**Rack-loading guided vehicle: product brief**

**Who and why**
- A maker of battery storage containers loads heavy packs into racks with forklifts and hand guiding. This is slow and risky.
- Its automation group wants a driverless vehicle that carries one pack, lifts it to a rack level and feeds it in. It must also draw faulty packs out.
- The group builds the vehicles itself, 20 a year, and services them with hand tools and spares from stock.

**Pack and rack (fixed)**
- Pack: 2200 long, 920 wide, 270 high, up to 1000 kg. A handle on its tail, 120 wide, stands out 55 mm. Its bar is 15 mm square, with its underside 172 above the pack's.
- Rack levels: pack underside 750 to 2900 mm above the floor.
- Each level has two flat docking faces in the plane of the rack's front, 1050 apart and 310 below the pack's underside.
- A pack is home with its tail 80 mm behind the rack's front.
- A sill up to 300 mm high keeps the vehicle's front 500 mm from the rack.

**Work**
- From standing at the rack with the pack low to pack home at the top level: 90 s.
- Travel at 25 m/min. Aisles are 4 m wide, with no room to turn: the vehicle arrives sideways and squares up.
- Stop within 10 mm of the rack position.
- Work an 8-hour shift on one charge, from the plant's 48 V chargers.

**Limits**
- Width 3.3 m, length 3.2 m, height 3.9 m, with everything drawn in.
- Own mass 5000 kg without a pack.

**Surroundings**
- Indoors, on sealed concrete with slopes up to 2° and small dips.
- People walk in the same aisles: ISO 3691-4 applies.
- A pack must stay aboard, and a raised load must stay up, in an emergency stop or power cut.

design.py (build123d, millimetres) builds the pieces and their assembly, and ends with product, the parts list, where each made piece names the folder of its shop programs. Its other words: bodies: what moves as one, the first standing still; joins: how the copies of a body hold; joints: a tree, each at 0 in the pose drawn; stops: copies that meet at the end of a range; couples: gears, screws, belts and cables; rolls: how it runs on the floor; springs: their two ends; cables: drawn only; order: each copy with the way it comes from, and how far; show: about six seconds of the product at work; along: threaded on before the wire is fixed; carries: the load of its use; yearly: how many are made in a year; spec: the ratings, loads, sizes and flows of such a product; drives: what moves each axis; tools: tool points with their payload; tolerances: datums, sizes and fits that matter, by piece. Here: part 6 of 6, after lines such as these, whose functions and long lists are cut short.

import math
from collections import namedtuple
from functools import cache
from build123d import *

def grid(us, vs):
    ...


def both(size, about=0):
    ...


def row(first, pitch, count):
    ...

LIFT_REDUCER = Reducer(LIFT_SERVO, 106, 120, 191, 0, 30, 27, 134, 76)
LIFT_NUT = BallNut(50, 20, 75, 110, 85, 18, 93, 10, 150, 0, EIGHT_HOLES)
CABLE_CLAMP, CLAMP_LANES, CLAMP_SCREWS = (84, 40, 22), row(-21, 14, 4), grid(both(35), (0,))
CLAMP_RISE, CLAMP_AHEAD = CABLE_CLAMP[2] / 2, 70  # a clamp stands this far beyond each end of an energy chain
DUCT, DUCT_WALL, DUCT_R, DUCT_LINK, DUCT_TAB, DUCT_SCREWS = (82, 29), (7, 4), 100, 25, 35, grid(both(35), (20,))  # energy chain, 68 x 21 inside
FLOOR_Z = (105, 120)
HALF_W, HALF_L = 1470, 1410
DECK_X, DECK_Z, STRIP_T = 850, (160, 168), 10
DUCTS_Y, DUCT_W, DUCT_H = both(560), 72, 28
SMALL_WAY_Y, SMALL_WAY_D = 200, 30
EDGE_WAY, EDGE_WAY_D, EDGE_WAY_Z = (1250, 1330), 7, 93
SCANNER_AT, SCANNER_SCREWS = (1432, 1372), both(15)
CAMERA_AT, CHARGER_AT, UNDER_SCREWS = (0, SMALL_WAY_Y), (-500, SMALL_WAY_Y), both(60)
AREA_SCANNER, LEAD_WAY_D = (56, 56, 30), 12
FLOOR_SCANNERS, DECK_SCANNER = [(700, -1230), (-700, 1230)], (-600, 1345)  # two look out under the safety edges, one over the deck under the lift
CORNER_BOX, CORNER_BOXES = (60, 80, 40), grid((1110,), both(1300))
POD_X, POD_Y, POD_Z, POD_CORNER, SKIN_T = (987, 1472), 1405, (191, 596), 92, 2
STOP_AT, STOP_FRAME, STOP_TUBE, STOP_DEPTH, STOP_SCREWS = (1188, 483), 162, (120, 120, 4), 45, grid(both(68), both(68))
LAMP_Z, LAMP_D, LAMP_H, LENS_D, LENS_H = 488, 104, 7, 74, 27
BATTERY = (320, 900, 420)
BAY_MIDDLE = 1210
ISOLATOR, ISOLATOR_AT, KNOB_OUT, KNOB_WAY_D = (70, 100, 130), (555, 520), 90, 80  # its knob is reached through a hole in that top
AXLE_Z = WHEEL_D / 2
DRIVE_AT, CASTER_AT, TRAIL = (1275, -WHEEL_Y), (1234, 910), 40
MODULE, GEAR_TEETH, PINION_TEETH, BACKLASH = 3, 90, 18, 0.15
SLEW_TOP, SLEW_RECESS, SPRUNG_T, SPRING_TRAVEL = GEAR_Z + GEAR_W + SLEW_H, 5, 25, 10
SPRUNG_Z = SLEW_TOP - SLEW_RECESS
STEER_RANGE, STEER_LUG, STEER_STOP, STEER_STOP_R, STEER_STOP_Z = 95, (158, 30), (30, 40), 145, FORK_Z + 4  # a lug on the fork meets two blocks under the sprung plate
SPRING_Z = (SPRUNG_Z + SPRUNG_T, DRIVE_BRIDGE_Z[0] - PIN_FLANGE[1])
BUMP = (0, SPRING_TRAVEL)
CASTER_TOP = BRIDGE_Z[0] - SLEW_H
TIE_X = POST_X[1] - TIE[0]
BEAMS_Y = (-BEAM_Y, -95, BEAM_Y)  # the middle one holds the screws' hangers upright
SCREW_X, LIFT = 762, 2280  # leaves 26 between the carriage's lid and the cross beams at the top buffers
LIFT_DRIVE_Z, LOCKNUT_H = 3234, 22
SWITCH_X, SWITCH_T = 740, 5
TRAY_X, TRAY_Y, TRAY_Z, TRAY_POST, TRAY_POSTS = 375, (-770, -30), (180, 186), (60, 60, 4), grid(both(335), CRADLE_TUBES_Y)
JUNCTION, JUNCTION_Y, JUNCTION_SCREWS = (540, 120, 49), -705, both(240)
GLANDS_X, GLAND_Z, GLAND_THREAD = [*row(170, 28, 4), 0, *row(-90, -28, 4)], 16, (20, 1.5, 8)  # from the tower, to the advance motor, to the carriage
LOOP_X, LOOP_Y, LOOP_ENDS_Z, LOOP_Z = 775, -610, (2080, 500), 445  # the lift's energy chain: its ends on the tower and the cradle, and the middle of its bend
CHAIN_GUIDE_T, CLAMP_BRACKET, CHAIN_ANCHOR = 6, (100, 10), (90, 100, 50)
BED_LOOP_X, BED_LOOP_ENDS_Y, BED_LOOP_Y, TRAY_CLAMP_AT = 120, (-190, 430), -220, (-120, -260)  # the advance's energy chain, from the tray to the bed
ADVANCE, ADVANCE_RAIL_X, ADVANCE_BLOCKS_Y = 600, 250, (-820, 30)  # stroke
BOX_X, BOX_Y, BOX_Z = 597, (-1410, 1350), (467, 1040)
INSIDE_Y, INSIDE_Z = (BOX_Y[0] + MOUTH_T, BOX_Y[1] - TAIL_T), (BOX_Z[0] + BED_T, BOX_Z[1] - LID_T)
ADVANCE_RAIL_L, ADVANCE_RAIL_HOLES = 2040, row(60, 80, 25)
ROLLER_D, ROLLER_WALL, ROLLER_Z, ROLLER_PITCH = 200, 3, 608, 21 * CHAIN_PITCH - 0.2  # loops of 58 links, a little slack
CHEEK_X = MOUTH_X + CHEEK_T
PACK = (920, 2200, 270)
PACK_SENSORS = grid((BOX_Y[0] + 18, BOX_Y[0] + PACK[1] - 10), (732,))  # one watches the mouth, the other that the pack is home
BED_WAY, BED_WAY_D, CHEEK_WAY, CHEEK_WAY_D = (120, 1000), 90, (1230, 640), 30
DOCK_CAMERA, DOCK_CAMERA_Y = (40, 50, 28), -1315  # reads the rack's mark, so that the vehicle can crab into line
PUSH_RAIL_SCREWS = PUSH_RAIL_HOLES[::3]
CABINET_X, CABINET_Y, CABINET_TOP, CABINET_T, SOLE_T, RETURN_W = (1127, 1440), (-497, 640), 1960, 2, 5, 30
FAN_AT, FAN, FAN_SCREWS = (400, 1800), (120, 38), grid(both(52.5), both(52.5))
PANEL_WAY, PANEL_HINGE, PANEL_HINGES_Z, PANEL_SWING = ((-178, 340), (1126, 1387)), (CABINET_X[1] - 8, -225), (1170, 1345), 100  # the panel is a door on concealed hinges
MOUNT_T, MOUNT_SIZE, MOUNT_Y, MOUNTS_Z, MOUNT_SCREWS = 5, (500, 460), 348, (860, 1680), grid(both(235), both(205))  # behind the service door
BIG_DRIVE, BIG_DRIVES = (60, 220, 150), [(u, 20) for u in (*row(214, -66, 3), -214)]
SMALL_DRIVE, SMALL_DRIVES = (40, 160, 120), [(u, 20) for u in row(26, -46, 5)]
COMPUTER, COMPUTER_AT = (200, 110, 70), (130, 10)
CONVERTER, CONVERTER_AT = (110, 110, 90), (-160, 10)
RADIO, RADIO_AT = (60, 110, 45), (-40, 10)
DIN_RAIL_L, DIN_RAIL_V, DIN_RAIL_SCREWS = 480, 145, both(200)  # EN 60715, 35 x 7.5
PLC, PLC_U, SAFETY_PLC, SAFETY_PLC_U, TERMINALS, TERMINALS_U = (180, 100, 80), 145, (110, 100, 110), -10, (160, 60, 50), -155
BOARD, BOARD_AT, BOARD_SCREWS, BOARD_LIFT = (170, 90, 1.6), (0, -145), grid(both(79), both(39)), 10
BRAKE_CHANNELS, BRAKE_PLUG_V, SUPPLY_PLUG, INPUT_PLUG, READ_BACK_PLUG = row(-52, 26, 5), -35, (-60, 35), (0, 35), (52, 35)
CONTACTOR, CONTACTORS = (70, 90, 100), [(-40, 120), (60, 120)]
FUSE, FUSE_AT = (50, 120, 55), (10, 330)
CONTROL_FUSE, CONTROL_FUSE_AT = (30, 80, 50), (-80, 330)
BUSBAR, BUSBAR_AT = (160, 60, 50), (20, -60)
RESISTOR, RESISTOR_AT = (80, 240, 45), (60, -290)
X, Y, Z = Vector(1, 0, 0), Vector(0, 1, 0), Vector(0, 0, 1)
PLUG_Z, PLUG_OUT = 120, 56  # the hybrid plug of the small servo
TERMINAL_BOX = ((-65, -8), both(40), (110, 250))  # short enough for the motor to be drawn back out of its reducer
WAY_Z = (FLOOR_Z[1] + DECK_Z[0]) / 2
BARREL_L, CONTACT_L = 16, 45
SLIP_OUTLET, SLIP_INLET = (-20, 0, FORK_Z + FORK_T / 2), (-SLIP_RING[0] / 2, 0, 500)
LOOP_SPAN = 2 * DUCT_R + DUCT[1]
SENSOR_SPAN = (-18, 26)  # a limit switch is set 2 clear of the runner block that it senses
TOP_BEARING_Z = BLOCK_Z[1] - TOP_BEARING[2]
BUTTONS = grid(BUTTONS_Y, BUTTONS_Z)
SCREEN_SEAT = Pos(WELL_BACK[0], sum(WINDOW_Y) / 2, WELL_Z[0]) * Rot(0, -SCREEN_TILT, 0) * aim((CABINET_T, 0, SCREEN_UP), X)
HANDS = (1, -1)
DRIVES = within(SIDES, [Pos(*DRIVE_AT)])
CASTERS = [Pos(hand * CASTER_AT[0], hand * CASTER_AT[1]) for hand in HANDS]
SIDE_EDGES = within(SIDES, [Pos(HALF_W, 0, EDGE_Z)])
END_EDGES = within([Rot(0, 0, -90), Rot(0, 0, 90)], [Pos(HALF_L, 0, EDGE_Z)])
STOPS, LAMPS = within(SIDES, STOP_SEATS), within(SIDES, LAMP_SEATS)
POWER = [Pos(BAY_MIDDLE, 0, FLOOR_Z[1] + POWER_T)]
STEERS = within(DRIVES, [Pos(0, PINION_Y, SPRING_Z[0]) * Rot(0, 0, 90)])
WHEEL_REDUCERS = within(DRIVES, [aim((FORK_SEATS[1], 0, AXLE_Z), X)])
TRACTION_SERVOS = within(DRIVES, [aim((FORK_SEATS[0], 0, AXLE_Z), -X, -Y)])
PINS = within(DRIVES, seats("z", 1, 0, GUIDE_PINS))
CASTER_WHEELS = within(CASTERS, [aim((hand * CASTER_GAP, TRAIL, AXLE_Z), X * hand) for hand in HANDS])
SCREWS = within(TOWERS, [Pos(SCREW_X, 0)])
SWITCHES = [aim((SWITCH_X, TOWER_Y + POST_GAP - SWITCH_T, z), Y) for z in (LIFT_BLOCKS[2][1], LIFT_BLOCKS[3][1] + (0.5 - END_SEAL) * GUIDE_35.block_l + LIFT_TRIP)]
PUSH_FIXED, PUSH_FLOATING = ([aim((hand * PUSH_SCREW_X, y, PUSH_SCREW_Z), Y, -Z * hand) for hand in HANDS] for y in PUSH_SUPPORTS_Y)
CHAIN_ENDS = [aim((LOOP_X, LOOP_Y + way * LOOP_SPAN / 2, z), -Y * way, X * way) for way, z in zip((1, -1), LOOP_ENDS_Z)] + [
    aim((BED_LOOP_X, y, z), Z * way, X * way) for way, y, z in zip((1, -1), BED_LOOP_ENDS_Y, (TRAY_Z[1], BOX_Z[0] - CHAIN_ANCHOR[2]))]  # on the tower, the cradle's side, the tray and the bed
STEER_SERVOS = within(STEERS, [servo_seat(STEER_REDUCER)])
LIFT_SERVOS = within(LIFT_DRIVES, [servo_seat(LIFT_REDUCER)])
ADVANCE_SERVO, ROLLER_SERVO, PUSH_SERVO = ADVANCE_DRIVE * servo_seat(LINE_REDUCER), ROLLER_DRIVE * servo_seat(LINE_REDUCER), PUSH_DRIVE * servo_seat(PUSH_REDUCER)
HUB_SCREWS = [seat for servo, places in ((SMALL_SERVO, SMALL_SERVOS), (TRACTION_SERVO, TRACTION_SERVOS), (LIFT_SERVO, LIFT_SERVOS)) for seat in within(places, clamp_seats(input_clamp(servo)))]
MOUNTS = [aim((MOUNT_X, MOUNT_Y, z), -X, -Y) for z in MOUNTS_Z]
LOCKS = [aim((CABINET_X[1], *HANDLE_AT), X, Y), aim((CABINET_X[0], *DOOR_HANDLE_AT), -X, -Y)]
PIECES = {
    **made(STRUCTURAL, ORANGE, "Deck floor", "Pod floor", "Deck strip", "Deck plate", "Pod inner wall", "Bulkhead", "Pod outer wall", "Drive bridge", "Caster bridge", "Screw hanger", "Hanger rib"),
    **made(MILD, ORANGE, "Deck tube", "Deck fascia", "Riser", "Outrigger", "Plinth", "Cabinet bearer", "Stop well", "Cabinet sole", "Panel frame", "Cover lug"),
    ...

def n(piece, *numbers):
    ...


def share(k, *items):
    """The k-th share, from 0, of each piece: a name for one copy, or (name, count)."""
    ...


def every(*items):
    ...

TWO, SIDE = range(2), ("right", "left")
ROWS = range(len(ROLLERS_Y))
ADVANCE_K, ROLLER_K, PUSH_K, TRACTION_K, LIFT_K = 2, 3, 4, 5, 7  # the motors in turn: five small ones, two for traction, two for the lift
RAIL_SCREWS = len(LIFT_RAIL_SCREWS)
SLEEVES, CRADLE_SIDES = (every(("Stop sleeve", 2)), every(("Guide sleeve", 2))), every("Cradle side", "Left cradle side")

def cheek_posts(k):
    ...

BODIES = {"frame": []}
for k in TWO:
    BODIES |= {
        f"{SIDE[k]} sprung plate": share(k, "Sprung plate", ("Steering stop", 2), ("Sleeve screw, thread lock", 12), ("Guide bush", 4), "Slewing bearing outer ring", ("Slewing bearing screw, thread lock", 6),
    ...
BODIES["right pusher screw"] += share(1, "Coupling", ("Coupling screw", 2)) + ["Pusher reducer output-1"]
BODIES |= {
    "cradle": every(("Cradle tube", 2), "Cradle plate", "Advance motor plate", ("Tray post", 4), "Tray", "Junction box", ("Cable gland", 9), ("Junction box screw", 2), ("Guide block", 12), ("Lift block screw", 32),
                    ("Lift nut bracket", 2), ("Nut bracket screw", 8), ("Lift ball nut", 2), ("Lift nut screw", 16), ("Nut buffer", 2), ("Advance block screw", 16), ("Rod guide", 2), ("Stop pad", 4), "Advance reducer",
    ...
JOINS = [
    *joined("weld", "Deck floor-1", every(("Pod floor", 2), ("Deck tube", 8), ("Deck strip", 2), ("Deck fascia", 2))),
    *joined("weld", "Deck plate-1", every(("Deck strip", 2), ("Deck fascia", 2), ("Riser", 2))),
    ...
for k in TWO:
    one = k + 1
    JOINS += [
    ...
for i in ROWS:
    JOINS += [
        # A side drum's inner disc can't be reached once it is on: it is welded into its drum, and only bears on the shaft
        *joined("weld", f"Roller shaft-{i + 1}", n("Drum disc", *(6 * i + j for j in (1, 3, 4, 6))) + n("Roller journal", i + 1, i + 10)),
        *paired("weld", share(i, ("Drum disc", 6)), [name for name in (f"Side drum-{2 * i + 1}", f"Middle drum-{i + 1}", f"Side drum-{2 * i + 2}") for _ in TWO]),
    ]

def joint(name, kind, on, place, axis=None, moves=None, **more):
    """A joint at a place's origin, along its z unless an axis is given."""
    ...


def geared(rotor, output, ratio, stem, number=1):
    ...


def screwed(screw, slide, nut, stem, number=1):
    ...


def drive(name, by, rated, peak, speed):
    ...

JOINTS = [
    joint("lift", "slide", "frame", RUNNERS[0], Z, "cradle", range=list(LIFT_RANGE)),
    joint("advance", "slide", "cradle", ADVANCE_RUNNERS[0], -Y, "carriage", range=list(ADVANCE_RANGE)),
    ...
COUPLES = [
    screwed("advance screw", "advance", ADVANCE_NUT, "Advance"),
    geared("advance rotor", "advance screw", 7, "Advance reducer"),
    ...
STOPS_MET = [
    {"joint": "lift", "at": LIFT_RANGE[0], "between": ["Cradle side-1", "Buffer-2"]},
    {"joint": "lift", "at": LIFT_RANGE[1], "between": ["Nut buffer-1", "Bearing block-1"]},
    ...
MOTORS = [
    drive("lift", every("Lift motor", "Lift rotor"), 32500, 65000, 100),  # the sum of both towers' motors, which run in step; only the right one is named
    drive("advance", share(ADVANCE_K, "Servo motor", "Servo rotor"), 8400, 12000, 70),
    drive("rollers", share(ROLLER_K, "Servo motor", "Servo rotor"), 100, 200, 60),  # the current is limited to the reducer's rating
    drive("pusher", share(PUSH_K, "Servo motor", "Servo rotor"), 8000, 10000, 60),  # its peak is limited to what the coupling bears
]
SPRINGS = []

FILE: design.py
for k, side in enumerate(SIDE):
    JOINTS += [
        joint(f"{side} suspension", "slide", "frame", PINS[2 * k] * Pos(0, 0, SPRUNG_Z), Z, f"{side} sprung plate", range=[-SPRING_TRAVEL, BUMP[k]], holds_by="load"),
        joint(f"{side} steering", "hinge", f"{side} sprung plate", DRIVES[k] * Pos(0, 0, SPRUNG_Z), Z, f"{side} fork", range=list(both(STEER_RANGE))),
        joint(f"{side} pinion", "hinge", f"{side} sprung plate", STEERS[k]),
        joint(f"{side} steering rotor", "hinge", f"{side} sprung plate", STEER_SERVOS[k]),
        joint(f"{side} traction", "hinge", f"{side} fork", WHEEL_REDUCERS[k], X, f"{side} wheel"),
        joint(f"{side} traction rotor", "hinge", f"{side} fork", TRACTION_SERVOS[k], X),
        joint(f"{side} caster", "hinge", "frame", CASTERS[k] * Pos(0, 0, CASTER_TOP)),
        *(joint(f"caster wheel {j + 1}", "hinge", f"{side} caster", CASTER_WHEELS[j], X) for j in (2 * k, 2 * k + 1)),
        joint(f"{side} lift screw", "hinge", "frame", SCREWS[k] * Pos(0, 0, TOP_BEARING_Z)),
        joint(f"{side} lift rotor", "hinge", "frame", LIFT_SERVOS[k]),
        joint(f"{side} pusher screw", "hinge", "carriage", PUSH_FIXED[k], -Y),
    ]
    COUPLES += [
        {"follows": f"{side} pinion", "drive": f"{side} steering", "ratio": -GEAR_TEETH / PINION_TEETH, "between": share(k, "Steering pinion", "Steering gear")},
        geared(f"{side} steering rotor", f"{side} pinion", 60, "Steering reducer", k + 1),
        geared(f"{side} traction rotor", f"{side} traction", 50, "Wheel reducer", k + 1),
        screwed(f"{side} lift screw", "lift", LIFT_NUT, "Lift", k + 1),
        geared(f"{side} lift rotor", f"{side} lift screw", 10, "Lift reducer", k + 1),
    ]
    STOPS_MET += [{"joint": f"{side} suspension", "at": at, "between": [SLEEVES[k][0], f"{other}-{2 * k + 1}"]} for at, other in ((-SPRING_TRAVEL, "Guide pin washer"), (BUMP[k], "Guide pin"))]
    STOPS_MET += [{"joint": f"{side} steering", "at": at, "between": [f"Fork plate-{k + 1}", block]} for at, block in zip(both(STEER_RANGE), share(k, ("Steering stop", 2)))]
    MOTORS += [drive(f"{side} steering", share(k, "Servo motor", "Servo rotor"), 600, 1200, 60), drive(f"{side} traction", share(k, "Traction motor", "Traction rotor"), 850, 1700, 175)]
    SPRINGS += [{"copy": f"Suspension spring-{j + 1}", "from": [f"{side} sprung plate", list((PINS[j] * Pos(0, 0, SPRING_Z[0])).position)], "to": ["frame", list((PINS[j] * Pos(0, 0, SPRING_Z[1])).position)]} for j in (2 * k, 2 * k + 1)]


# ---- Order of assembly


def put(names, way=None, travel=100):
    return {"put": names, **({"from": list(way), "travel": travel} if way else {})}


def led(names, *moves):
    """Put in along several straight moves, listed from the place outward."""
    return {"put": names, "path": [list(move) for move in moves]}


def group(name, steps, way, travel):
    return [{"group": name, "steps": steps}, put([f"@{name}"], way, travel)]


def outward(place):
    return Plane(place).z_dir


def hub_step(k):
    return put(share(k, "Clamping hub screw"), outward(HUB_SCREWS[k]), 200)


def servo_steps(k, place):
    return [put(share(k, "Servo motor", "Servo rotor"), outward(place), 60), put(share(k, ("Servo screw", 4)), outward(place), 200), hub_step(k)]


def reducer_parts(stem, k=0):
    return share(k, stem, f"{stem} output", f"{stem} input")


def chassis_steps():
    steps = [put(["Deck floor-1"]), put(every(("Pod floor", 2)), Z), put(every(("Deck tube", 8)), Z), put(every(("Deck strip", 2)), Z), put(every(("Deck fascia", 2)), Z), put(["Deck plate-1"], Z),
             put(every(("Riser", 2)), Z), put(every(("Outrigger", 8)), Z, 150), put(every(("Pod inner wall", 2)), Z, 150)]
    for k, hand in enumerate(HANDS):
        steps += [put(share(k, ("Bulkhead", 4)), X * hand, 500), put(share(k, "Pod outer wall"), X * hand), put(share(k, ("Plinth", 2)), Z, 500), put(share(k, "Drive bridge", "Caster bridge"), Z)]
    return steps + [put(every(("Cabinet bearer", 2)), Z), *(put(share(k, ("Bulkhead grommet", 4)), -Y * hand, 30) for k, hand in enumerate(HANDS))]


def drive_module_steps(k):
    out = X * HANDS[k]
    fork = [put(share(k, "Fork plate")), put(share(k, "Fork leg"), -Z), put(share(k, "Steering gear"), Z), put(share(k, "Slewing bearing inner ring", "Slewing bearing outer ring"), Z), put(share(k, ("Fork screw, thread lock", 6)), -Z, 320)]
    steering = [put(reducer_parts("Steering reducer", k)), *servo_steps(k, STEER_SERVOS[k])]
    wheel = [put(share(k, "Drive hub")), put(share(k, "Drive tyre"), out, 150)]
    bushes = share(k, ("Guide bush", 4))
    return [put(share(k, "Sprung plate")), put(share(k, ("Steering stop", 2)), -Z), put(SLEEVES[k], -Z, 150), put(share(k, ("Sleeve screw, thread lock", 12)), -Z), put(bushes[::2], -Z), put(bushes[1::2], Z),
            put(share(k, ("Suspension spring", 2)), Z, 150), put(share(k, ("Guide pin", 2)), Z, 260), put(share(k, ("Guide pin washer", 2)), -Z), put(share(k, ("Guide pin screw, thread lock", 2)), -Z),
            *group(f"{SIDE[k]} steering drive", steering, Z, 150), put(share(k, ("Steering reducer screw", 4)), -Z),
            put(share(k, "Steering pinion"), -Z), put(share(k, "Pinion washer"), -Z), put(share(k, "Pinion screw, thread lock"), -Z), *group(f"{SIDE[k]} fork", fork, -Z, 150), put(share(k, ("Slewing bearing screw, thread lock", 6)), Z, 150),
            put(share(k, "Slip ring", "Slip ring rotor"), Z, 250), put(share(k, ("Slip ring screw", 2)), -Z, 320), put(share(k, "Torque arm screw"), Z, 150),
            put(reducer_parts("Wheel reducer", k), out, 300), put(share(k, "Traction motor", "Traction rotor"), -out, 150), put(share(k, ("Traction motor screw, thread lock", 6)), -out, 220), hub_step(TRACTION_K + k),
            *group(f"{SIDE[k]} drive wheel", wheel, out, 300), put(share(k, ("Wheel screw, thread lock", 8)), out, 200)]


def caster_steps(k):
    steps = [put(share(k, "Caster leg")), put(share(k, "Caster axle"), X, 150), put(share(k, "Caster disc"), Z), put(share(k + 2, "Slewing bearing inner ring", "Slewing bearing outer ring"), Z), put(share(k, ("Caster screw, thread lock", 6)), -Z)]
    for j, hand in zip((2 * k, 2 * k + 1), HANDS):
        out = X * hand
        wheel = [put(share(j, "Caster hub")), put(share(j, "Caster tyre"), out), put(share(j, "Caster bearing inner ring", "Caster bearing outer ring"), out), put(share(j, "Bearing retainer"), out), put(share(j, ("Retainer screw, thread lock", 4)), out)]
        steps += [*group(f"caster wheel {j + 1}", wheel, out, 150), put(share(j, "End washer"), out), put(share(j, "Axle screw, thread lock"), out)]
    return steps


def cover_steps(k):
    steps = [put(share(k, "Pod skin")), *(put(share(j, ("Stop frame nut", 4)), -outward(STOPS[j])) for j in (2 * k, 2 * k + 1))]
    steps += [put([f"{SIDE[k].title()} pod top-1"], Z), put(share(k, ("Cover lug", 2)), -Z, 400)]
    steps.append(put(share(k, ("Wheel window", 2)), -Z, 300))
    for j in (2 * k, 2 * k + 1):
        face, corner = outward(STOPS[j]), outward(LAMPS[j])
        well = [put(share(j, "Stop well")), put(share(j, "Stop frame"), face), put(share(j, "Stop back"), -face), put(share(j, "Emergency stop button"), face), put(share(j, "Stop contact block"), -face)]
        steps += [*group(f"stop {j + 1}", well, face, 150), put(share(j, ("Stop frame screw", 4)), face), put(share(j, "Lamp base", "Lamp lens"), corner), put(share(j, "Lamp socket"), -corner, 40)]
    return steps


def lock_steps(k):
    face = outward(LOCKS[k])
    return [put(share(k, "Panel handle"), face), put(share(k, "Cam lock", "Cam lock tongue"), -face, 60), put(share(k, ("Handle screw", 2)), -face, 60)]


def cabinet_back_steps():
    door = [put(["Cabinet door-1"]), put(every(("Door hinge leaf", 2)), Y)]
    return [put(["Cabinet back-1"]), put(every(("Door hinge", 2)), -X), {"group": "door", "steps": door}, led(["@door"], Z * 35, -X * 100),
            put(["Fan-1"], X), put(share(2, ("Cabinet back screw", 4)), -X), *lock_steps(1)]


def cabinet_steps():
    panel = [put(["Control panel-1"]), put(every(("Panel hinge neck", 2)), -X), put(["Screen well-1"], -X), put(every(("Well side", 2)), -X, 150), put(every("Touch screen", "Touch screen glass"), X, 150),
             put(every(("Panel screw", 4)), -outward(SCREEN_SEAT)), put(every(("Selector switch", 3), ("Key switch", 2), "Start button", "Stop button", "Reset button"), X), put(every(("Contact block", 8)), -X)]
    hung = led(["@control panel"], Z * 22, Y * 60, X * 150) | {"turn": {"at": [*PANEL_HINGE, 0], "axis": list(-Z), "angle": PANEL_SWING}}
    drives = [put(["Drive plate-1"]), put(every(("Large servo drive", 4), ("Small servo drive", 5)), -X), put(every(("Gear screw", 18)), -X, 200)]
    controls = [put(["Control plate-1"]), put(every("Navigation computer", "Converter", "Wireless client", "DIN rail", ("Board spacer", 4)), -X), put(n("Gear screw", *range(19, 27)), -X, 150),
                put(every("Terminal strip", "Safety controller", "PLC"), -X, 150), put(["Brake board-1"], -X, 150), put(every(("Board screw", 4)), -X, 150)]
    return [put(["Cabinet shell-1"]), put(every(("Cabinet back nut", 8)), X, 30), put(share(2, ("Spacer post", 8)), -X, 320), put(["Cabinet sole-1"], -Z), put(["Cabinet top-1"], Z), put(["Panel frame-1"], X),
            put(every(("Panel hinge", 2)), -X, 320), {"group": "control panel", "steps": panel}, hung, *lock_steps(0), *group("drive plate", drives, -X, 320), *group("control plate", controls, -X, 320), put(every(("Mounting plate screw", 8)), -X, 320)]


def chain_end_steps(j):
    end, clamp, face = every(("Lift energy chain", 2), ("Advance energy chain", 2))[j], every(("Lift cable clamp", 2), ("Carriage cable clamp", 2))[j], outward(CHAIN_ENDS[j])
    return [put([end, clamp], face, 40), put(share(j, ("Energy chain screw", 2), ("Cable clamp screw", 2)), face, 50)]


def tower_steps(k):
    out = X * HANDS[k]
    steps = [put(share(k, "Tower foot")), put(share(k, ("Post", 2)), Z), put(share(k, ("Tower tie", 2), "Tower head"), out), put(share(k, "Screw hanger"), -out), *(put(share(k, ("Lift rail seat", 4))[i::2], -out) for i in TWO), put(share(k, "Hanger rib"), out)]
    if k == 0:
        steps += [put(["Chain guide-1"], -X), put(every(("Switch bracket", 2)), -Y), put(every(("Lift limit switch", 2)), -Y), *chain_end_steps(0)]
    return steps + [put(share(k, ("Lift rail", 2)), -out), put(share(k, ("Lift rail screw", 2 * RAIL_SCREWS)), -out), put(share(k, "Foot bearing housing"), Z), put(share(k, ("Foot bearing screw", 2)), Z),
                    *cladding_steps(k, (0, 1, 2))]


def roller_steps(i):
    def section(drum_name, first, way, travel):
        discs = n("Drum disc", 6 * i + first, 6 * i + first + 1)
        return group(drum_name, [put([drum_name]), put(discs[:1], -X, 30), put(discs[1:], X, 30)], way, travel)

    return [put(share(i, "Roller shaft")), *section(f"Middle drum-{i + 1}", 3, X, 820), *section(f"Side drum-{2 * i + 1}", 1, -X, 420), *section(f"Side drum-{2 * i + 2}", 5, X, 420),
            put(n("Roller journal", i + 1), X), put(n("Roller journal", i + 10), -X)]


def cheek_steps(k):
    out, wall = X * HANDS[k], f"{SIDE[k].title()} cheek-1"
    return group(f"{SIDE[k]} cheek", [put([wall]), put(share(k, "Side guide", ("Weld nut", 18)), -out), put(cheek_posts(k), out)], out, 150)

def pusher_steps():
    steps = [put(["Pusher yoke-1"]), put(every(("Pusher sled", 2)), Y), put(every(("Pusher arm", 2), ("Hook lug", 2)), -Y), put(["Push plate-1"], -Y), put(["Push pad-1"], -Y), put(["Pull hook-1"], Z, 150), put(["Hook pin-1"], X, 60)]
    for k, hand in enumerate(HANDS):
        steps += [put(share(k, ("Pusher guide block", 2)), X * hand), put(share(k, ("Pusher block screw", 8)), -X * hand), put(share(k, "Pusher ball screw", "Pusher ball nut"), Y, 2500), put(share(k, ("Pusher nut screw", 6)), Y),
                  put(share(k, "Pusher fixed support", "Pusher fixed support inner ring"), -Y), put(share(k, "Pusher floating support", "Pusher floating support inner ring"), Y, 200),
                  put(share(k, "Pusher sprocket"), Y), put(share(k, "Sprocket clamp screw"), Z)]
    return steps


def carriage_steps():
    # The eyes are threaded onto the rods, and welded to them and to the bed where they then lie
    docking = [put(["Crossbar-1"]), put(every(("Docking ring", 2)), -Y), put(every(("Docking rod", 2)), Y), *(put(n("Rod eye", i, i + 3), Y, 1400) for i in (1, 2, 3))]
    steps = [put(["Carriage bed-1"]), put(every(("Rib", 5), "Tail rib"), Z), put(every(("Stringer", 2), "Chain anchor"), -Z), put(every("Thrust plate", ("Advance rail seat", 2)), -Z), put(["Mouth frame-1"], -Y),
             *group("docking frame", docking, -Z, 150), *chain_end_steps(3), put(["Docking camera-1"], -Z), put(every(("Camera screw", 2)), -Z), put(["Bed grommet-1"], Z), put(every(("Advance rail", 2)), -Z),
             put(every(("Advance rail screw", 2 * len(ADVANCE_RAIL_HOLES))), -Z), *cheek_steps(1), put(share(1, ("Rib screw", 12))[::2], -X),
             put(share(1, ("Flange bearing", 9), ("Flange bearing inner ring", 9)), -X), put(share(1, ("Flange bearing screw", 18)), -X)]
    for i in ROWS:
        steps += group(f"roller {i + 1}", roller_steps(i), X, 1250)
    steps += [*cheek_steps(0), put(["Cheek grommet-1"], X), put(share(0, ("Rib screw", 12))[::2], X), put(share(0, ("Flange bearing", 9), ("Flange bearing inner ring", 9)), X), put(share(0, ("Flange bearing screw", 18)), X),
              put(every(("Bearing set screw", 18)), Z, 500),
              *group("roller drive", [put(reducer_parts("Roller reducer")), *servo_steps(ROLLER_K, ROLLER_SERVO)], -X, 100), put(every(("Carriage reducer screw", 4)), X),
              put(every(("Roller sprocket", 9), "Drive sprocket"), X), put(n("Roller sprocket", *range(10, 18)), -X), put(every(("Spring pin", 17)), Z, 60), put(["Sprocket set screw-1"], -Y, 60),
              {"put": every(("Roller chain", 9)), "in_place": "wound"}]
    for k, hand in enumerate(HANDS):
        steps += [put(share(k, "Pusher rail"), -X * hand), put(share(k, ("Pusher rail screw", len(PUSH_RAIL_SCREWS))), -X * hand)]
    steps += [*group("pusher", pusher_steps(), Y, 2800), *(put(share(k, (name, 6)), X * hand * way) for k, hand in enumerate(HANDS) for name, way in (("Pusher support screw", -1), ("Pusher support nut", 1))),
              put(["Coupling-2"], Y, 250),
              *group("pusher drive", [put(reducer_parts("Pusher reducer")), *servo_steps(PUSH_K, PUSH_SERVO)], Y, 250), put(share(1, ("Carriage reducer screw", 4)), X),
              led(share(1, ("Coupling screw", 2)), -X * 120, Z * 300), put(every(("Pack sensor", 2)), X)]
    for k, hand in enumerate(HANDS):
        steps += [put(share(k + 4, "Rail stop"), -X * hand), put(share(k + 4, ("Rail stop screw", 2)), -X * hand), put(share(k, ("Rail stop nut", 2)), X * hand)]
    return steps + [put(n("Guide block", 9, 11), Y, 2300), put(n("Guide block", 10, 12), Y, 1450)]


def cradle_steps():
    screw = [put(every("Advance ball screw", "Advance ball nut")), put(["Advance nut bracket-1"], Y, 250), put(every(("Advance nut screw", 6)), -Y), put(every("Floating support", "Floating support inner ring"), -Y),
             put(every("Fixed support", "Fixed support inner ring"), Y, 150), put(["Coupling-1"], Y)]
    steps = [put(["Cradle plate-1"]), put(every(("Cradle tube", 2)), -Z), put(CRADLE_SIDES[:1], X), put(CRADLE_SIDES[1:], -X), put(every("Advance motor plate", ("Rod guide", 2)), Z), put(every(("Tray post", 4)), -Z),
             put(["Tray-1"], -Z), put(["Clamp bracket-1"], X), put(every(("Stop pad", 4)), Z, 120),
             *group("junction box", [put(["Junction box-1"]), put(every(("Cable gland", 9)), Y)], -Y, 250), put(every(("Junction box screw", 2)), -Z), *chain_end_steps(1), *chain_end_steps(2)]
    for k, hand in enumerate(HANDS):
        steps += [put(share(k, ("Guide block", 4), "Lift nut bracket"), X * hand), put(share(k, ("Lift block screw", 16), ("Nut bracket screw", 4)), -X * hand)]
    steps += [*group("advance drive", [put(reducer_parts("Advance reducer")), *servo_steps(ADVANCE_K, ADVANCE_SERVO)], Y, 150), put(every(("Advance reducer screw", 4)), -Y),
              *group("advance screw", screw, -Y, 1100), put(every(("Advance support screw", 6)), Z), put(every(("Coupling screw", 2)), Z),
              *group("carriage", carriage_steps(), Z, 800), put(every(("Advance block screw", 16)), -Z, 200), put(every(("Advance bracket screw", 4)), Z, 620),
              *group("carriage lid", [put(["Carriage lid-1"]), put(share(1, ("Rib", 5), "Tail rib") + ["Tensioner post-1"], -Z)], Z, 400),
              put(["Tensioner shoe-1"], Y, 250), put(["Tensioner sleeve-1"], Y, 250), put(["Tensioner screw-1"], Y, 250), led(["Tensioner nut-1"], -Y * 30, X * 80, Y * 400), {"put": ["Pusher chain-1"], "in_place": "wound"}]
    for k, hand in enumerate(HANDS):
        flank = [put(share(k, "Carriage flank")), put(share(k, ("Spacer post", 2)), -X * hand)]
        steps += [put(share(k, ("Rib screw", 12))[1::2], X * hand), {"group": f"{SIDE[k]} flank", "steps": flank}, led([f"@{SIDE[k]} flank"], X * hand * 70, Z * 700),
                  led(share(k, ("Mouth screw", 2)), -X * hand * 40, -Y * 100), led(share(k, ("Flank screw", 6)), X * hand * 30, Z * 600)]
    return steps + [put(["Tail cover-1"], Y), put(every(("Tail screw", 6)), Y)]


def lift_drive_steps(k):
    out = X * HANDS[k]
    block = [put(share(k, "Bearing block")), put(share(k, "Top bearing inner ring", "Top bearing outer ring"), Z), put(share(k, "Bearing cover"), Z), put(share(k, ("Bearing cover screw", 4)), Z)]
    motor = [put(reducer_parts("Lift reducer", k)), put(share(k, "Lift motor", "Lift rotor"), Y), put(share(k, ("Lift motor screw", 4)), Y, 320), hub_step(LIFT_K + k)]
    screw = [put(share(k, "Lift ball screw", "Lift ball nut")), put(share(k, "Foot bearing inner ring", "Foot bearing outer ring"), -Z), put(share(k, "Nut buffer"), Z, 2700)]
    return [*group(f"{SIDE[k]} lift screw", screw, Z, 3300), put(share(k, ("Lift nut screw", 8)), Z), *group(f"{SIDE[k]} bearing block", block, Z, 500), put(share(k, ("Bearing block screw", 4)), out),
            put(share(k, "Locknut"), Z, 400), put(share(k, "Lift coupling"), Z, 400), *group(f"{SIDE[k]} lift drive", motor, Z, 350), put(share(k, ("Lift reducer screw", 4)), out), put(share(k, ("Lift coupling screw", 2)), -Y),
            put(share(k, ("Rail stop", 2)), -out), put(share(k, ("Rail stop screw", 4)), -out)]


def cladding_steps(k, rows):
    """Rows count from the skirt upward; the top panel goes on last, over the screws of the lift drive and the beams."""
    out, steps = X * HANDS[k], []
    panels, bosses, screws = share(k, "Cladding skirt", ("Cladding panel", 3)), share(k, ("Cladding boss", 14)), share(k, ("Cladding screw", 14))
    for i in rows:
        own = slice(max(0, 4 * i - 2), 4 * i + 2)
        steps += [*group(panels[i], [put([panels[i]]), put(bosses[own], -out)], out, 150), put(screws[own], -out, 300)]
    return steps


PAST_BEARER = (Z * 60, Y * 74, Z * 500)
ORDER = chassis_steps()
for k in TWO:
    ORDER += [*group(f"{SIDE[k]} drive module", drive_module_steps(k), X * HANDS[k], 550), put(share(k, ("Guide pin bolt, thread lock", 12)), Z),
              *group(f"{SIDE[k]} caster", caster_steps(k), X * HANDS[k], 500), put(share(k + 2, ("Slewing bearing screw, thread lock", 6)), Z)]
ORDER += [
    put(every(("Deck bar", 2), ("Buffer", 2)), Z, 500), put(every(("Deck bar screw", 12), ("Tower dowel", 4)), Z, 500),
    put(every("Code camera", "Charge contacts"), -Z, 50), put(every(("Underside screw", 4)), -Z, 50),
    put(["Battery-1"], Z, 550), put(share(1, ("Bay screw", 4)), Z, 550), led(["Power plate-1"], *PAST_BEARER), led(every(("Bay screw", 4)), *PAST_BEARER),
    led(every(("Contactor", 2), "Main fuse", "Control fuse", "Distribution block", "Braking resistor"), *PAST_BEARER), led(every(("Power gear screw", 12)), Z * 150, Y * 70, Z * 400),
    put(every(("Laser scanner", 4)), Z, 550), put(every(("Scanner screw", 8)), -Z, 50),
    put(every(("Area scanner", 2)), -Z, 30), put(every(("Device screw", 4)), -Z, 50), put(["Area scanner-3", *every(("Corner box", 4), "Battery isolator")], Z, 500),
    put(n("Device screw", *range(5, 15)), Z, 500), put(n("Device screw", 15, 16), X, 100),
    put(every(("Side edge carrier", 2), ("End edge carrier", 2)), -Z, 50), put(every(("Edge screw", 20)), -Z, 50),
    *(put([name], Plane(place).x_dir, 60) for name, place in zip(every(("Side safety edge", 2), ("End safety edge", 2)), SIDE_EDGES + END_EDGES)),
]
ORDER += [*group("right lining", [put(["Right pod lining-1"]), put(["Cabinet deck-1"], Z)], Z, 500), put(["Left pod lining-1"], Z, 500), put(["Battery lid-1"], Z), put(every(("Battery lid screw", 4)), Z),
          *(put(share(k, ("Cover screw", 4)), -X * hand) for k, hand in enumerate(HANDS)), put(["Tower grommet-1"], X, 450),
          *group("cabinet", cabinet_steps(), Z, 100), put(every(("Cabinet screw", 4)), Z), put(["Cabinet grommet-1"], Z, 30),
          *group("cabinet back", cabinet_back_steps(), -X, 100), put(every(("Cabinet back screw", 8)), -X)]
for k, hand in enumerate(HANDS):
    ORDER += [*group(f"{SIDE[k]} pod cover", cover_steps(k), X * hand, 550), put(share(k, ("Lug screw", 4)), -X * hand)]
for k in TWO:
    ORDER += [*group(f"{SIDE[k]} tower", tower_steps(k), Z, 400), led(share(k, ("Tower screw", 8)), Z * 100, -X * HANDS[k] * 400)]
ORDER += [*group("cradle", cradle_steps(), Z, 3400), *lift_drive_steps(0), *lift_drive_steps(1)]
for k in range(len(BEAMS_Y)):
    ORDER += group(f"cross beam {k + 1}", [put(share(k, "Cross beam")), put(n("Beam end", k + 1), X), put(n("Beam end", k + 4), -X)], Z, 150)
ORDER += [*(put(share(k, ("Beam screw", 12)), X * hand) for k, hand in enumerate(HANDS)), put(["Roof-1"], Z), put(every(("Roof screw", 12)), Z), *cladding_steps(0, (3,)), *cladding_steps(1, (3,)),
          put(["Pack-1"], -Y, 2300)]  # the handle swings the hook up by its lead-in


# ---- Electrics
# 48 V rail: LiFePO4 battery, 300 Ah, 250 A, fused at its plug. Plus goes through the lockable isolator, the front duct (70 mm2), the 250 A fuse and two
#   contactors in series to the fused distribution block, which feeds the nine servo drives and the braking resistor. Two 25 mm2 leads charge it.
# 24 V rail: the converter, 20 A, is fed AHEAD of the contactors, through the 16 A control fuse, and the key switch turns it on; a stop leaves it live.
#   The fused terminal strip feeds PLC, safety controller, computer, wireless client, screen and fan, and the drives' logic along with the torque-off lead.
# Each motor has one hybrid cable for phases, brake and encoder. Traction (70 A, through a slip ring) and lift (47 A): large drives 1 and 4, 2 and 3.
#   Steering, advance, rollers and pusher (20 A): small drives 1 and 5, 2, 3 and 4; the last three pass the lift's energy chain and the cradle's junction box.
# Brakes: the safety controller switches the brake board's 24 V, the PLC its five low sides (traction, right lift, left lift, steering, conveyor; 2 A at most).
#   Each output has a lead to its drives' brake terminals, and is read back by the safety controller. Either lift brake holds the loaded cradle by itself.
# Stop circuit, two channels: each corner box gathers a stop button, a lamp, a safety edge and its scanners for the safety controller, which also takes the
#   lift's limit switches, start, stop, reset and the mode key. It lets the drives ramp down, takes their torque off by a lead of its own, drops the brake
#   board's supply and opens both contactors. The deck scanner stops the lift's descent while anything stands under the cradle.
# Selectors, pack sensors and docking camera go to the PLC, which bars lifting and driving while a pack is in the mouth; the code camera to the computer.
# A pair or bundle is drawn as one cable, and without the ties along its fixed runs


def cable(d, *way, finish="black rubber"):
    """A cable through corners, each rounded to a little over three diameters, or to its fourth number. A body's name among them holds the corners after it."""
    body, corners = "frame", []
    for item in way:
        if isinstance(item, str):
            body = item
        else:
            x, y, z, radius = (*item, 3.3 * d)[:4]
            corners.append((body, Vector(x, y, z), radius))
    legs = [(b[1] - a[1]).normalized() for a, b in zip(corners, corners[1:])]
    through = [(*corners[0][:2], legs[0])]
    for (body, point, radius), before, after in zip(corners[1:], legs, legs[1:]):
        reach = max(radius * math.tan(math.radians(before.get_angle(after)) / 2), d)
        through += [(body, point - before * reach, before), (body, point + after * reach, after)] if before.get_angle(after) > 1 else [(body, point, after)]
    through.append((*corners[-1][:2], legs[-1]))
    return {"d": d, "finish": finish, "through": [[body, [round(v, 1) for v in point], [round(v, 3) for v in heading]] for body, point, heading in through]}


def socket_on(mount, size, at, du=0, up=1):
    """A point on one of a device's two socket rows."""
    return (mount * Pos(at[0] + du, at[1] + up * size[1] / 4, size[2])).position


def jumper(d, a, b, out, way=-X, **more):
    """From one face to another, by way of the level `out` along way."""
    return cable(d, a, a + way * (out - a.dot(way)), b + way * (out - b.dot(way)), b, **more)


def turned_about(k, *points):
    return [(HANDS[k] * x, HANDS[k] * y, z) for x, y, z in points]


LANE_X, DUCT_Z = 1205, FLOOR_Z[1] + 16
RED, BLUE, GREEN, YELLOW, SERVO_ORANGE = (f"{colour} rubber" for colour in ("red", "blue", "green", "yellow", "orange"))
DRIVE_PLACES = [(BIG_DRIVE, at) for at in BIG_DRIVES] + [(SMALL_DRIVE, at) for at in SMALL_DRIVES]
DRIVE_FEET = [(MOUNT_Y - u, MOUNTS_Z[0] + v - size[1] / 2) for size, (u, v) in DRIVE_PLACES]
POWER_SEAT, CONTROL_SEAT = POWER[0], MOUNTS[1]
PLC_AT, SAFETY_AT = (PLC_U, DIN_RAIL_V), (SAFETY_PLC_U, DIN_RAIL_V)


def from_drive(i, down_to):
    y, z = DRIVE_FEET[i]
    return [(1290, y, z), (1290, y, down_to)]


def down_the_lane(a, down_to):
    return [a, (LANE_X, a.Y, a.Z), (LANE_X, a.Y, down_to)]


def on_bus(du, up):
    return socket_on(POWER_SEAT, BUSBAR, BUSBAR_AT, du, up)


def on_strip(du, up=-1):
    return socket_on(CONTROL_SEAT, TERMINALS, (TERMINALS_U, DIN_RAIL_V), du, up)


def on_plc(du, up=-1):
    return socket_on(CONTROL_SEAT, PLC, PLC_AT, du, up)


def on_safety(du, up=-1):
    return socket_on(CONTROL_SEAT, SAFETY_PLC, SAFETY_AT, du, up)


def on_computer(du, up=-1):
    return socket_on(CONTROL_SEAT, COMPUTER, COMPUTER_AT, du, up)


def on_converter(du, up=-1):
    return socket_on(CONTROL_SEAT, CONVERTER, CONVERTER_AT, du, up)


def on_drive(i, up):
    return socket_on(MOUNTS[0], *DRIVE_PLACES[i], up=up)


def on_board(u, v):
    return (CONTROL_SEAT * Pos(BOARD_AT[0] + u, BOARD_AT[1] + v, BOARD_LIFT + BOARD[2] + 10)).position


# Battery and power gear
TERMINAL_Y, TERMINAL_Z, ISOLATOR_Z = -BATTERY[1] / 2 - 25, FLOOR_Z[1] + BATTERY[2] - 115, ISOLATOR_AT[1] - ISOLATOR[0] / 2
PLUS_Y, MINUS_Y = both(15, DUCTS_Y[0])
FUSE_IN, FUSE_OUT = (socket_on(POWER_SEAT, FUSE, FUSE_AT, up=up) for up in (1, -1))
CONTROL_FUSE_IN, CONTROL_FUSE_OUT = (socket_on(POWER_SEAT, CONTROL_FUSE, CONTROL_FUSE_AT, up=up) for up in (-1, 1))
CABLES = [cable(15, (-1265, TERMINAL_Y, TERMINAL_Z), (-1265, -540, TERMINAL_Z), (-1265, -540, ISOLATOR_Z), finish=RED)]
for start, rise, end, finish in (([(-1330, PLUS_Y, ISOLATOR_Z)], 1070, FUSE_IN, RED), ([(-1170, TERMINAL_Y, TERMINAL_Z), (-1170, MINUS_Y, TERMINAL_Z)], 1120, on_bus(-64, -1), "black rubber")):
    x, y, _ = start[-1]
    CABLES.append(cable(15, *start, (x, y, DUCT_Z), (rise, y, DUCT_Z), (rise, y, 290), (end.X, end.Y, 290), end, finish=finish))
CABLES += [
    jumper(15, FUSE_OUT, socket_on(POWER_SEAT, CONTACTOR, CONTACTORS[0]), 285, Z, finish=RED),
    jumper(15, socket_on(POWER_SEAT, CONTACTOR, CONTACTORS[0], up=-1), socket_on(POWER_SEAT, CONTACTOR, CONTACTORS[1]), 285, Z, finish=RED),
    jumper(15, socket_on(POWER_SEAT, CONTACTOR, CONTACTORS[1], up=-1), on_bus(64, 1), 285, Z, finish=RED),
    jumper(8, on_bus(64, -1), socket_on(POWER_SEAT, RESISTOR, RESISTOR_AT), 220, Z),
    *(cable(10, (-BAY_MIDDLE + BATTERY[0] / 2, y, WAY_Z), (CHARGER_AT[0], y, WAY_Z), (CHARGER_AT[0], y, FLOOR_Z[0]), finish=finish) for y, finish in zip(both(6, SMALL_WAY_Y), (RED, "black rubber"))),
    jumper(6, FUSE_OUT - X * 13, CONTROL_FUSE_IN, 215, Z, finish=RED),
    *(cable(6, a, (a.X, a.Y, 400), *down_the_lane(on_converter(du), 520)[::-1], finish=finish) for a, du, finish in ((CONTROL_FUSE_OUT, -30, RED), (on_bus(-64, 1), -15, "black rubber"))),
    *(cable(16 if i < 4 else 10, a := on_bus(-44 + 22 * (i // 2), (-1) ** i), (a.X, a.Y, 340), (1345, y, 530), (1345, y, z), finish=RED) for i, (y, z) in enumerate(DRIVE_FEET)),
]

# Cabinet wiring
DRIVE_ROW, BRAKE_GROUPS = (0, 1, 2, 4, 5, 6, 7, 8, 3), ((0, 3), (1,), (2,), (4, 8), (5, 6, 7))
CABLES += [
    *(jumper(7, on_strip(du, up), end, -1235, finish=BLUE) for du, up, end in (
        (-60, -1, on_converter(0, 1)), (-30, -1, socket_on(CONTROL_SEAT, RADIO, RADIO_AT)), (0, -1, on_computer(0, 1)), (60, 1, on_safety(0, 1)), (30, 1, on_plc(-40, 1)))),
    jumper(7, on_plc(40, 1), on_computer(50, 1), -1245, finish=GREEN),
    jumper(7, socket_on(CONTROL_SEAT, RADIO, RADIO_AT, up=-1), on_computer(50), -1260, finish=GREEN),
    jumper(6, on_safety(40, 1), on_plc(-75, 1), -1225, finish=GREEN),
    jumper(6, on_plc(75), on_drive(DRIVE_ROW[0], 1.35), -1190, finish=GREEN),
    jumper(6, on_safety(48), on_drive(DRIVE_ROW[0], 0.65), -1180, finish=YELLOW),
    *(jumper(6, on_drive(a, side * up), on_drive(b, side * up), -1195, finish=finish) for up, finish in ((1.35, GREEN), (0.65, YELLOW)) for a, b, side in zip(DRIVE_ROW, DRIVE_ROW[1:], (-1, 1) * 4)),
    jumper(7, on_safety(-48, 1), on_board(*SUPPLY_PLUG), -1235, finish=BLUE),
    jumper(7, on_plc(0), on_board(*INPUT_PLUG), -1245),
    jumper(7, on_safety(20, 1), on_board(*READ_BACK_PLUG), -1215, finish=YELLOW),
    *(jumper(5, on_board(u, BRAKE_PLUG_V), on_drive(i, 1), -1172, finish=BLUE) for u, drives in zip(BRAKE_CHANNELS, BRAKE_GROUPS) for i in drives),
    *(cable(5, *down_the_lane(on_safety(du), 400), (a := socket_on(POWER_SEAT, CONTACTOR, at, 18)) + Z * 70, a) for du, at in zip((-48, -40), CONTACTORS)),
    cable(6, *down_the_lane(on_computer(0), 400), (1040, SMALL_WAY_Y, 330), (1040, SMALL_WAY_Y, WAY_Z), (*CAMERA_AT, WAY_Z), (*CAMERA_AT, FLOOR_Z[0])),
    cable(4, *down_the_lane(on_strip(-60, 1), 1600), "door", (CABINET_X[0] + 20, 563, 1600), (CABINET_X[0] + 20, 563, FAN_AT[1]), (CABINET_X[0] + 20, FAN_AT[0] + FAN[0] / 2, FAN_AT[1])),
]


def to_panel(d, a, j, *rest):
    """The panel's leads hang in a loop on its hinge side."""
    y, low, z = -150 + 8 * j, 900 - 8 * j, rest[0][2]
    return cable(d, *down_the_lane(a, 1420), (LANE_X, y, 1420), (LANE_X, y, low), (1290, y, low), "panel", (1290, y, z), *rest)


BEHIND_SCREEN = tuple((SCREEN_SEAT * Pos(0, 0, -75)).position)
PANEL_ENDS = [on_plc(-60), on_safety(-32), on_plc(-45), on_converter(30), on_safety(-24), on_safety(-16), on_plc(-30), on_safety(-8)]  # in the order of the controls
CABLES += [to_panel(7, on_computer(-60), len(BUTTONS), BEHIND_SCREEN, SCREEN_SEAT.position),
           *(to_panel(5, a, j, (1290, y, z), (CABINET_X[1] - CONTACT_L, y, z)) for j, (a, (y, z)) in enumerate(zip(PANEL_ENDS, BUTTONS)))]

# Drive modules: the traction cable ends on each side of the slip ring
STEER_PLUG = (STEER_SERVOS[0] * Pos(0, PLUG_OUT, PLUG_Z)).position
INLET, OUTLET = (Vector(*DRIVE_AT) + Vector(at) for at in (SLIP_INLET, SLIP_OUTLET))
for k in TWO:
    feed = from_drive(0, 500) + [(1075, -545, 500)] if k == 0 else from_drive(3, 300) + [(1100, 545, 300), (1100, 545, DUCT_Z), (-1075, 545, DUCT_Z), (-1075, 545, 500)]
    CABLES.append(cable(17, *feed, *turned_about(k, (1016, -690, INLET.Z), (1016, INLET.Y, INLET.Z)), f"{SIDE[k]} sprung plate", *turned_about(k, INLET), finish=SERVO_ORANGE))
    CABLES.append(cable(17, f"{SIDE[k]} fork", *turned_about(k, OUTLET, OUTLET - X * 125, (OUTLET.X - 125, OUTLET.Y, AXLE_Z + 113)), finish=SERVO_ORANGE))
    feed = from_drive(4, 400) + [(1130, -500, 400)] if k == 0 else from_drive(8, 300) + [(1160, 568, 300), (1160, 568, DUCT_Z), (-1130, 568, DUCT_Z), (-1130, 500, 400)]
    CABLES.append(cable(11, *feed, *turned_about(k, (STEER_PLUG.X, -560, STEER_PLUG.Z)), f"{SIDE[k]} sprung plate", *turned_about(k, STEER_PLUG), finish=SERVO_ORANGE))

# Corners: the leads of the cover's button and lamp are plugged into the corner box
STOP_Y, BOX_TOP = POD_Y - STOP_DEPTH - SKIN_T - CONTACT_L, FLOOR_Z[1] + CORNER_BOX[2]
for j, (hand, end) in enumerate(grid(HANDS, (-1, 1))):
    def corner(*points):
        return [(hand * x, end * y, z) for x, y, z in points]

    def from_box(dx, dy, up_to):
        x, y = CORNER_BOXES[1]
        return corner((x + dx, y + dy, BOX_TOP), (x + dx, y + dy, up_to))

    duct = end * (DUCTS_Y[1] + 28) if end > 0 else DUCTS_Y[0] + 30
    feed = [(1012, end * 480, 455)] if hand > 0 else [(1040, duct, 340), (1040, duct, DUCT_Z), (-1035, duct, DUCT_Z), (-1035, duct, 455), (-1012, end * 700, 455)]
    under_floor = corner((*EDGE_WAY, 220), (*EDGE_WAY, EDGE_WAY_Z))
    CABLES += [
        cable(8, *down_the_lane(on_safety(10 * j), 455 if hand > 0 else 340), *feed, *corner((1012, 1280, 455)), *from_box(-12, -20, 380)[::-1], finish=YELLOW),
        cable(5, *from_box(12, -20, STOP_AT[1]), *corner((STOP_AT[0], 1280, STOP_AT[1]), (STOP_AT[0], STOP_Y, STOP_AT[1]))),
        cable(4, *from_box(15, 20, 300), *corner((1352, 1285, LAMP_Z - 60), (1352, 1285, LAMP_Z), (1392, 1325, LAMP_Z))),
        cable(4, *from_box(5, 20, 220), *under_floor, *corner((HALF_W + 3, EDGE_WAY[1], EDGE_WAY_Z) if hand != end else (EDGE_WAY[0], HALF_L + 3, EDGE_WAY_Z))),
    ]
    CABLES.append(cable(4, *from_box(-5, 20, 260), *corner((SCANNER_AT[0] - 22, SCANNER_AT[1] - 22, 260), (SCANNER_AT[0] - 22, SCANNER_AT[1] - 22, FLOOR_Z[1] + 30))))
    for x, y in FLOOR_SCANNERS:
        if hand * x > 0 and end * y > 0:
            CABLES.append(cable(4, *from_box(-15, 20, 220), *under_floor, (x + hand * 100, y, EDGE_WAY_Z), (x + hand * AREA_SCANNER[0] / 2, y, EDGE_WAY_Z)))
    if hand * DECK_SCANNER[0] > 0 and end * DECK_SCANNER[1] > 0:
        CABLES.append(cable(4, *from_box(0, -20, 220), *under_floor, (*DECK_SCANNER, EDGE_WAY_Z), (*DECK_SCANNER, DECK_Z[1])))

# Right tower: risers to the lift motors and switches
TERMINAL_BOTTOM = LIFT_DRIVE_Z + LIFT_REDUCER.input_z + TERMINAL_BOX[0][0]
CABLES += [
    cable(14, *from_drive(1, 470), (1100, -85, 470), (790, -85, 470), (790, -85, TERMINAL_BOTTOM), finish=SERVO_ORANGE),
    cable(14, *from_drive(2, 490), (1100, -142, 490), (824, -142, 490), (824, -142, 3450), (-660, -142, 3450), (-660, -142, TERMINAL_BOTTOM + 12), (TERMINAL_BOX[1][1] - SCREW_X, -142, TERMINAL_BOTTOM + 12), finish=SERVO_ORANGE),
    *(cable(4, *down_the_lane(on_safety(du, 1), z), (1100, -72, z), (SWITCH_X, -72, z), (SWITCH_X, -72, switch.position.Z), switch.position - Y * SENSOR_SPAN[1]) for du, z, switch in zip((-32, -16), (440, 500), SWITCHES)),
]


def lift_bend(x, off):
    """The two corners of the lift chain's bend, for a line that runs `off` from the chain's back."""
    r = LOOP_SPAN / 2 - off
    return [(x, LOOP_Y + way * r, LOOP_Z - r, r - 1) for way in (1, -1)]


def advance_bend(x, off):
    low, high = TRAY_Z[1] + off, BOX_Z[0] - CHAIN_ANCHOR[2] - off
    return [(x, BED_LOOP_Y - (high - low) / 2, z, (high - low) / 2 - 1) for z in (low, high)]


# Between its end links, each energy chain is drawn as three round strands
for dx in row(-27, 27, 3):
    (x, down_y, *_), (_, up_y, *_) = bend = lift_bend(LOOP_X + dx, DUCT[1] / 2)
    CABLES.append(cable(DUCT[1] - 1, (x, down_y, LOOP_ENDS_Z[0] - DUCT_LINK), *bend, "cradle", (x, up_y, LOOP_ENDS_Z[1] - DUCT_LINK), finish="black plastic"))
    (x, _, low, _), (*_, high, _) = bend = advance_bend(BED_LOOP_X + dx, DUCT[1] / 2)
    CABLES.append(cable(DUCT[1] - 1, "cradle", (x, BED_LOOP_ENDS_Y[0] - DUCT_LINK, low), *bend, "carriage", (x, BED_LOOP_ENDS_Y[1] - DUCT_LINK, high), finish="black plastic"))

JUNCTION_BACK, JUNCTION_Z, RISER_X = JUNCTION_Y + JUNCTION[1] / 2 - GLAND_THREAD[2], TRAY_Z[1] + GLAND_Z, TIE_X - 9
for i in range(4):
    z, riser, top, over, inner, entry = 445 + 15 * i, -170 - 14 * i, 2480 - 30 * i, 660 + 14 * i, 657 - 14 * i, GLANDS_X[i]
    (lane, down_y, *_), (_, up_y, *_) = bend = lift_bend(LOOP_X + CLAMP_LANES[i], CLAMP_RISE)
    source = from_drive(5 + i, z) if i < 3 else down_the_lane(on_plc(40), z)
    CABLES.append(cable(11, *source, (1100, riser, z), (RISER_X, riser, z), (RISER_X, riser, top), (RISER_X, down_y, top), (lane, down_y, LOOP_ENDS_Z[0] + 130), (lane, down_y, LOOP_ENDS_Z[0]), *bend,
                        "cradle", (lane, up_y, LOOP_ENDS_Z[1]), (lane, up_y, over), (inner, up_y, over), (inner, -590, 400), (inner, -590, JUNCTION_Z), (entry, -440, JUNCTION_Z), (entry, JUNCTION_BACK, JUNCTION_Z),
                        finish=SERVO_ORANGE if i < 3 else "black rubber"))

# Cradle and carriage
ADVANCE_PLUG, ROLLER_PLUG, PUSH_PLUG = ((servo * Pos(0, PLUG_OUT, PLUG_Z)).position for servo in (ADVANCE_SERVO, ROLLER_SERVO, PUSH_SERVO))
CABLES.append(cable(11, "cradle", (GLANDS_X[4], JUNCTION_BACK, JUNCTION_Z), (GLANDS_X[4], -500, JUNCTION_Z), (GLANDS_X[4], -300, 220), (GLANDS_X[4], ADVANCE_PLUG.Y, 220), ADVANCE_PLUG, finish=SERVO_ORANGE))
WALL_LANE, SENSOR_X, CAMERA_Z = BOX_X - 10, CHEEK_X + SENSOR_SPAN[1], BOX_Z[0] - 17
(FRONT_SENSOR_Y, SENSOR_Z), (REAR_SENSOR_Y, _) = PACK_SENSORS
for i, d in enumerate((11, 11, 6, 6)):
    gland, clamp, turn = GLANDS_X[-1 - i], TRAY_CLAMP_AT[0] + CLAMP_LANES[i], -48 - 14 * i
    (lane, _, low, _), (*_, high, _) = bend = advance_bend(BED_LOOP_X - CLAMP_LANES[i], CLAMP_RISE)
    through_bed = [(lane, BED_WAY[1], high), (lane, BED_WAY[1], 540)]
    rest = (through_bed + [(200, 1290, 540), PUSH_PLUG - Z * 80, PUSH_PLUG], through_bed + [(180, 1220, 540), ROLLER_PLUG + Y * 70, ROLLER_PLUG],
            through_bed + [(450, CHEEK_WAY[0], 540), (450, *CHEEK_WAY), (WALL_LANE, *CHEEK_WAY), (WALL_LANE, CHEEK_WAY[0], SENSOR_Z), (WALL_LANE, REAR_SENSOR_Y, SENSOR_Z), (SENSOR_X, REAR_SENSOR_Y, SENSOR_Z)],
            [(lane, 600, high), (190, 600, 430), (190, -1100, 430), (0, -1200, CAMERA_Z), (0, DOCK_CAMERA_Y + DOCK_CAMERA[1] / 2, CAMERA_Z)])[i]
    CABLES.append(cable(d, "cradle", (gland, JUNCTION_BACK, JUNCTION_Z), (gland, -560, JUNCTION_Z), (clamp, -360, low), (clamp, turn, low), (lane, turn, low), *bend, "carriage", (lane, BED_LOOP_ENDS_Y[1], high), *rest,
                        finish=SERVO_ORANGE if d > 6 else "black rubber"))
CABLES.append(cable(5, "carriage", *((x, y, SENSOR_Z) for x, y in ((SENSOR_X, REAR_SENSOR_Y), (WALL_LANE, REAR_SENSOR_Y), (WALL_LANE, FRONT_SENSOR_Y), (SENSOR_X, FRONT_SENSOR_Y)))))

FEED = 1200
product = {
    "name": "Rack-loading automated guided vehicle",
    "yearly": 20,
    "pieces": PIECES,
    "bodies": BODIES,
    "joins": JOINS,
    "joints": JOINTS,
    "stops": STOPS_MET,
    "couples": COUPLES,
    "springs": SPRINGS,
    "drives": MOTORS,
    "tools": [{"on": "Carriage bed-1", "at": [0, BOX_Y[0] + PACK[1] / 2, INSIDE_Z[0]], "payload_kg": 1000}],
    "rolls": {"along": [0, -1, 0], "wheels": [[f"{SIDE[k]} traction", f"Drive tyre-{k + 1}"] for k in TWO] + [[f"caster wheel {j + 1}", f"Caster tyre-{j + 1}"] for j in range(4)]},
    "tolerances": {"together": [["Deck bar", "Tower foot"]]},
    "cables": CABLES,
    "order": ORDER,
    "show": [
        {"move": {"right steering": 90, "left steering": 90, "right caster": 90, "left caster": 90}, "seconds": 0.8},
        {"move": {"right steering": 0, "left steering": 0, "right caster": 0, "left caster": 0}, "seconds": 0.8},
        {"move": {"roll": 800}, "seconds": 1.2},
        {"move": {"lift": 1800}, "seconds": 1.5},
        {"move": {"advance": ADVANCE}, "seconds": 0.8},
        {"move": {"pusher": FEED, "pack": FEED, "rollers": round(math.degrees(2 * FEED / ROLLER_D))}, "seconds": 1.5},
    ],
    "carries": [{"on": every(("Middle drum", 8), ("Side drum", 16)), "newtons": 9810}],
    "spec": {"size": [3000, 2880, 3474], "grams": 5000000, "volts": 48},
}
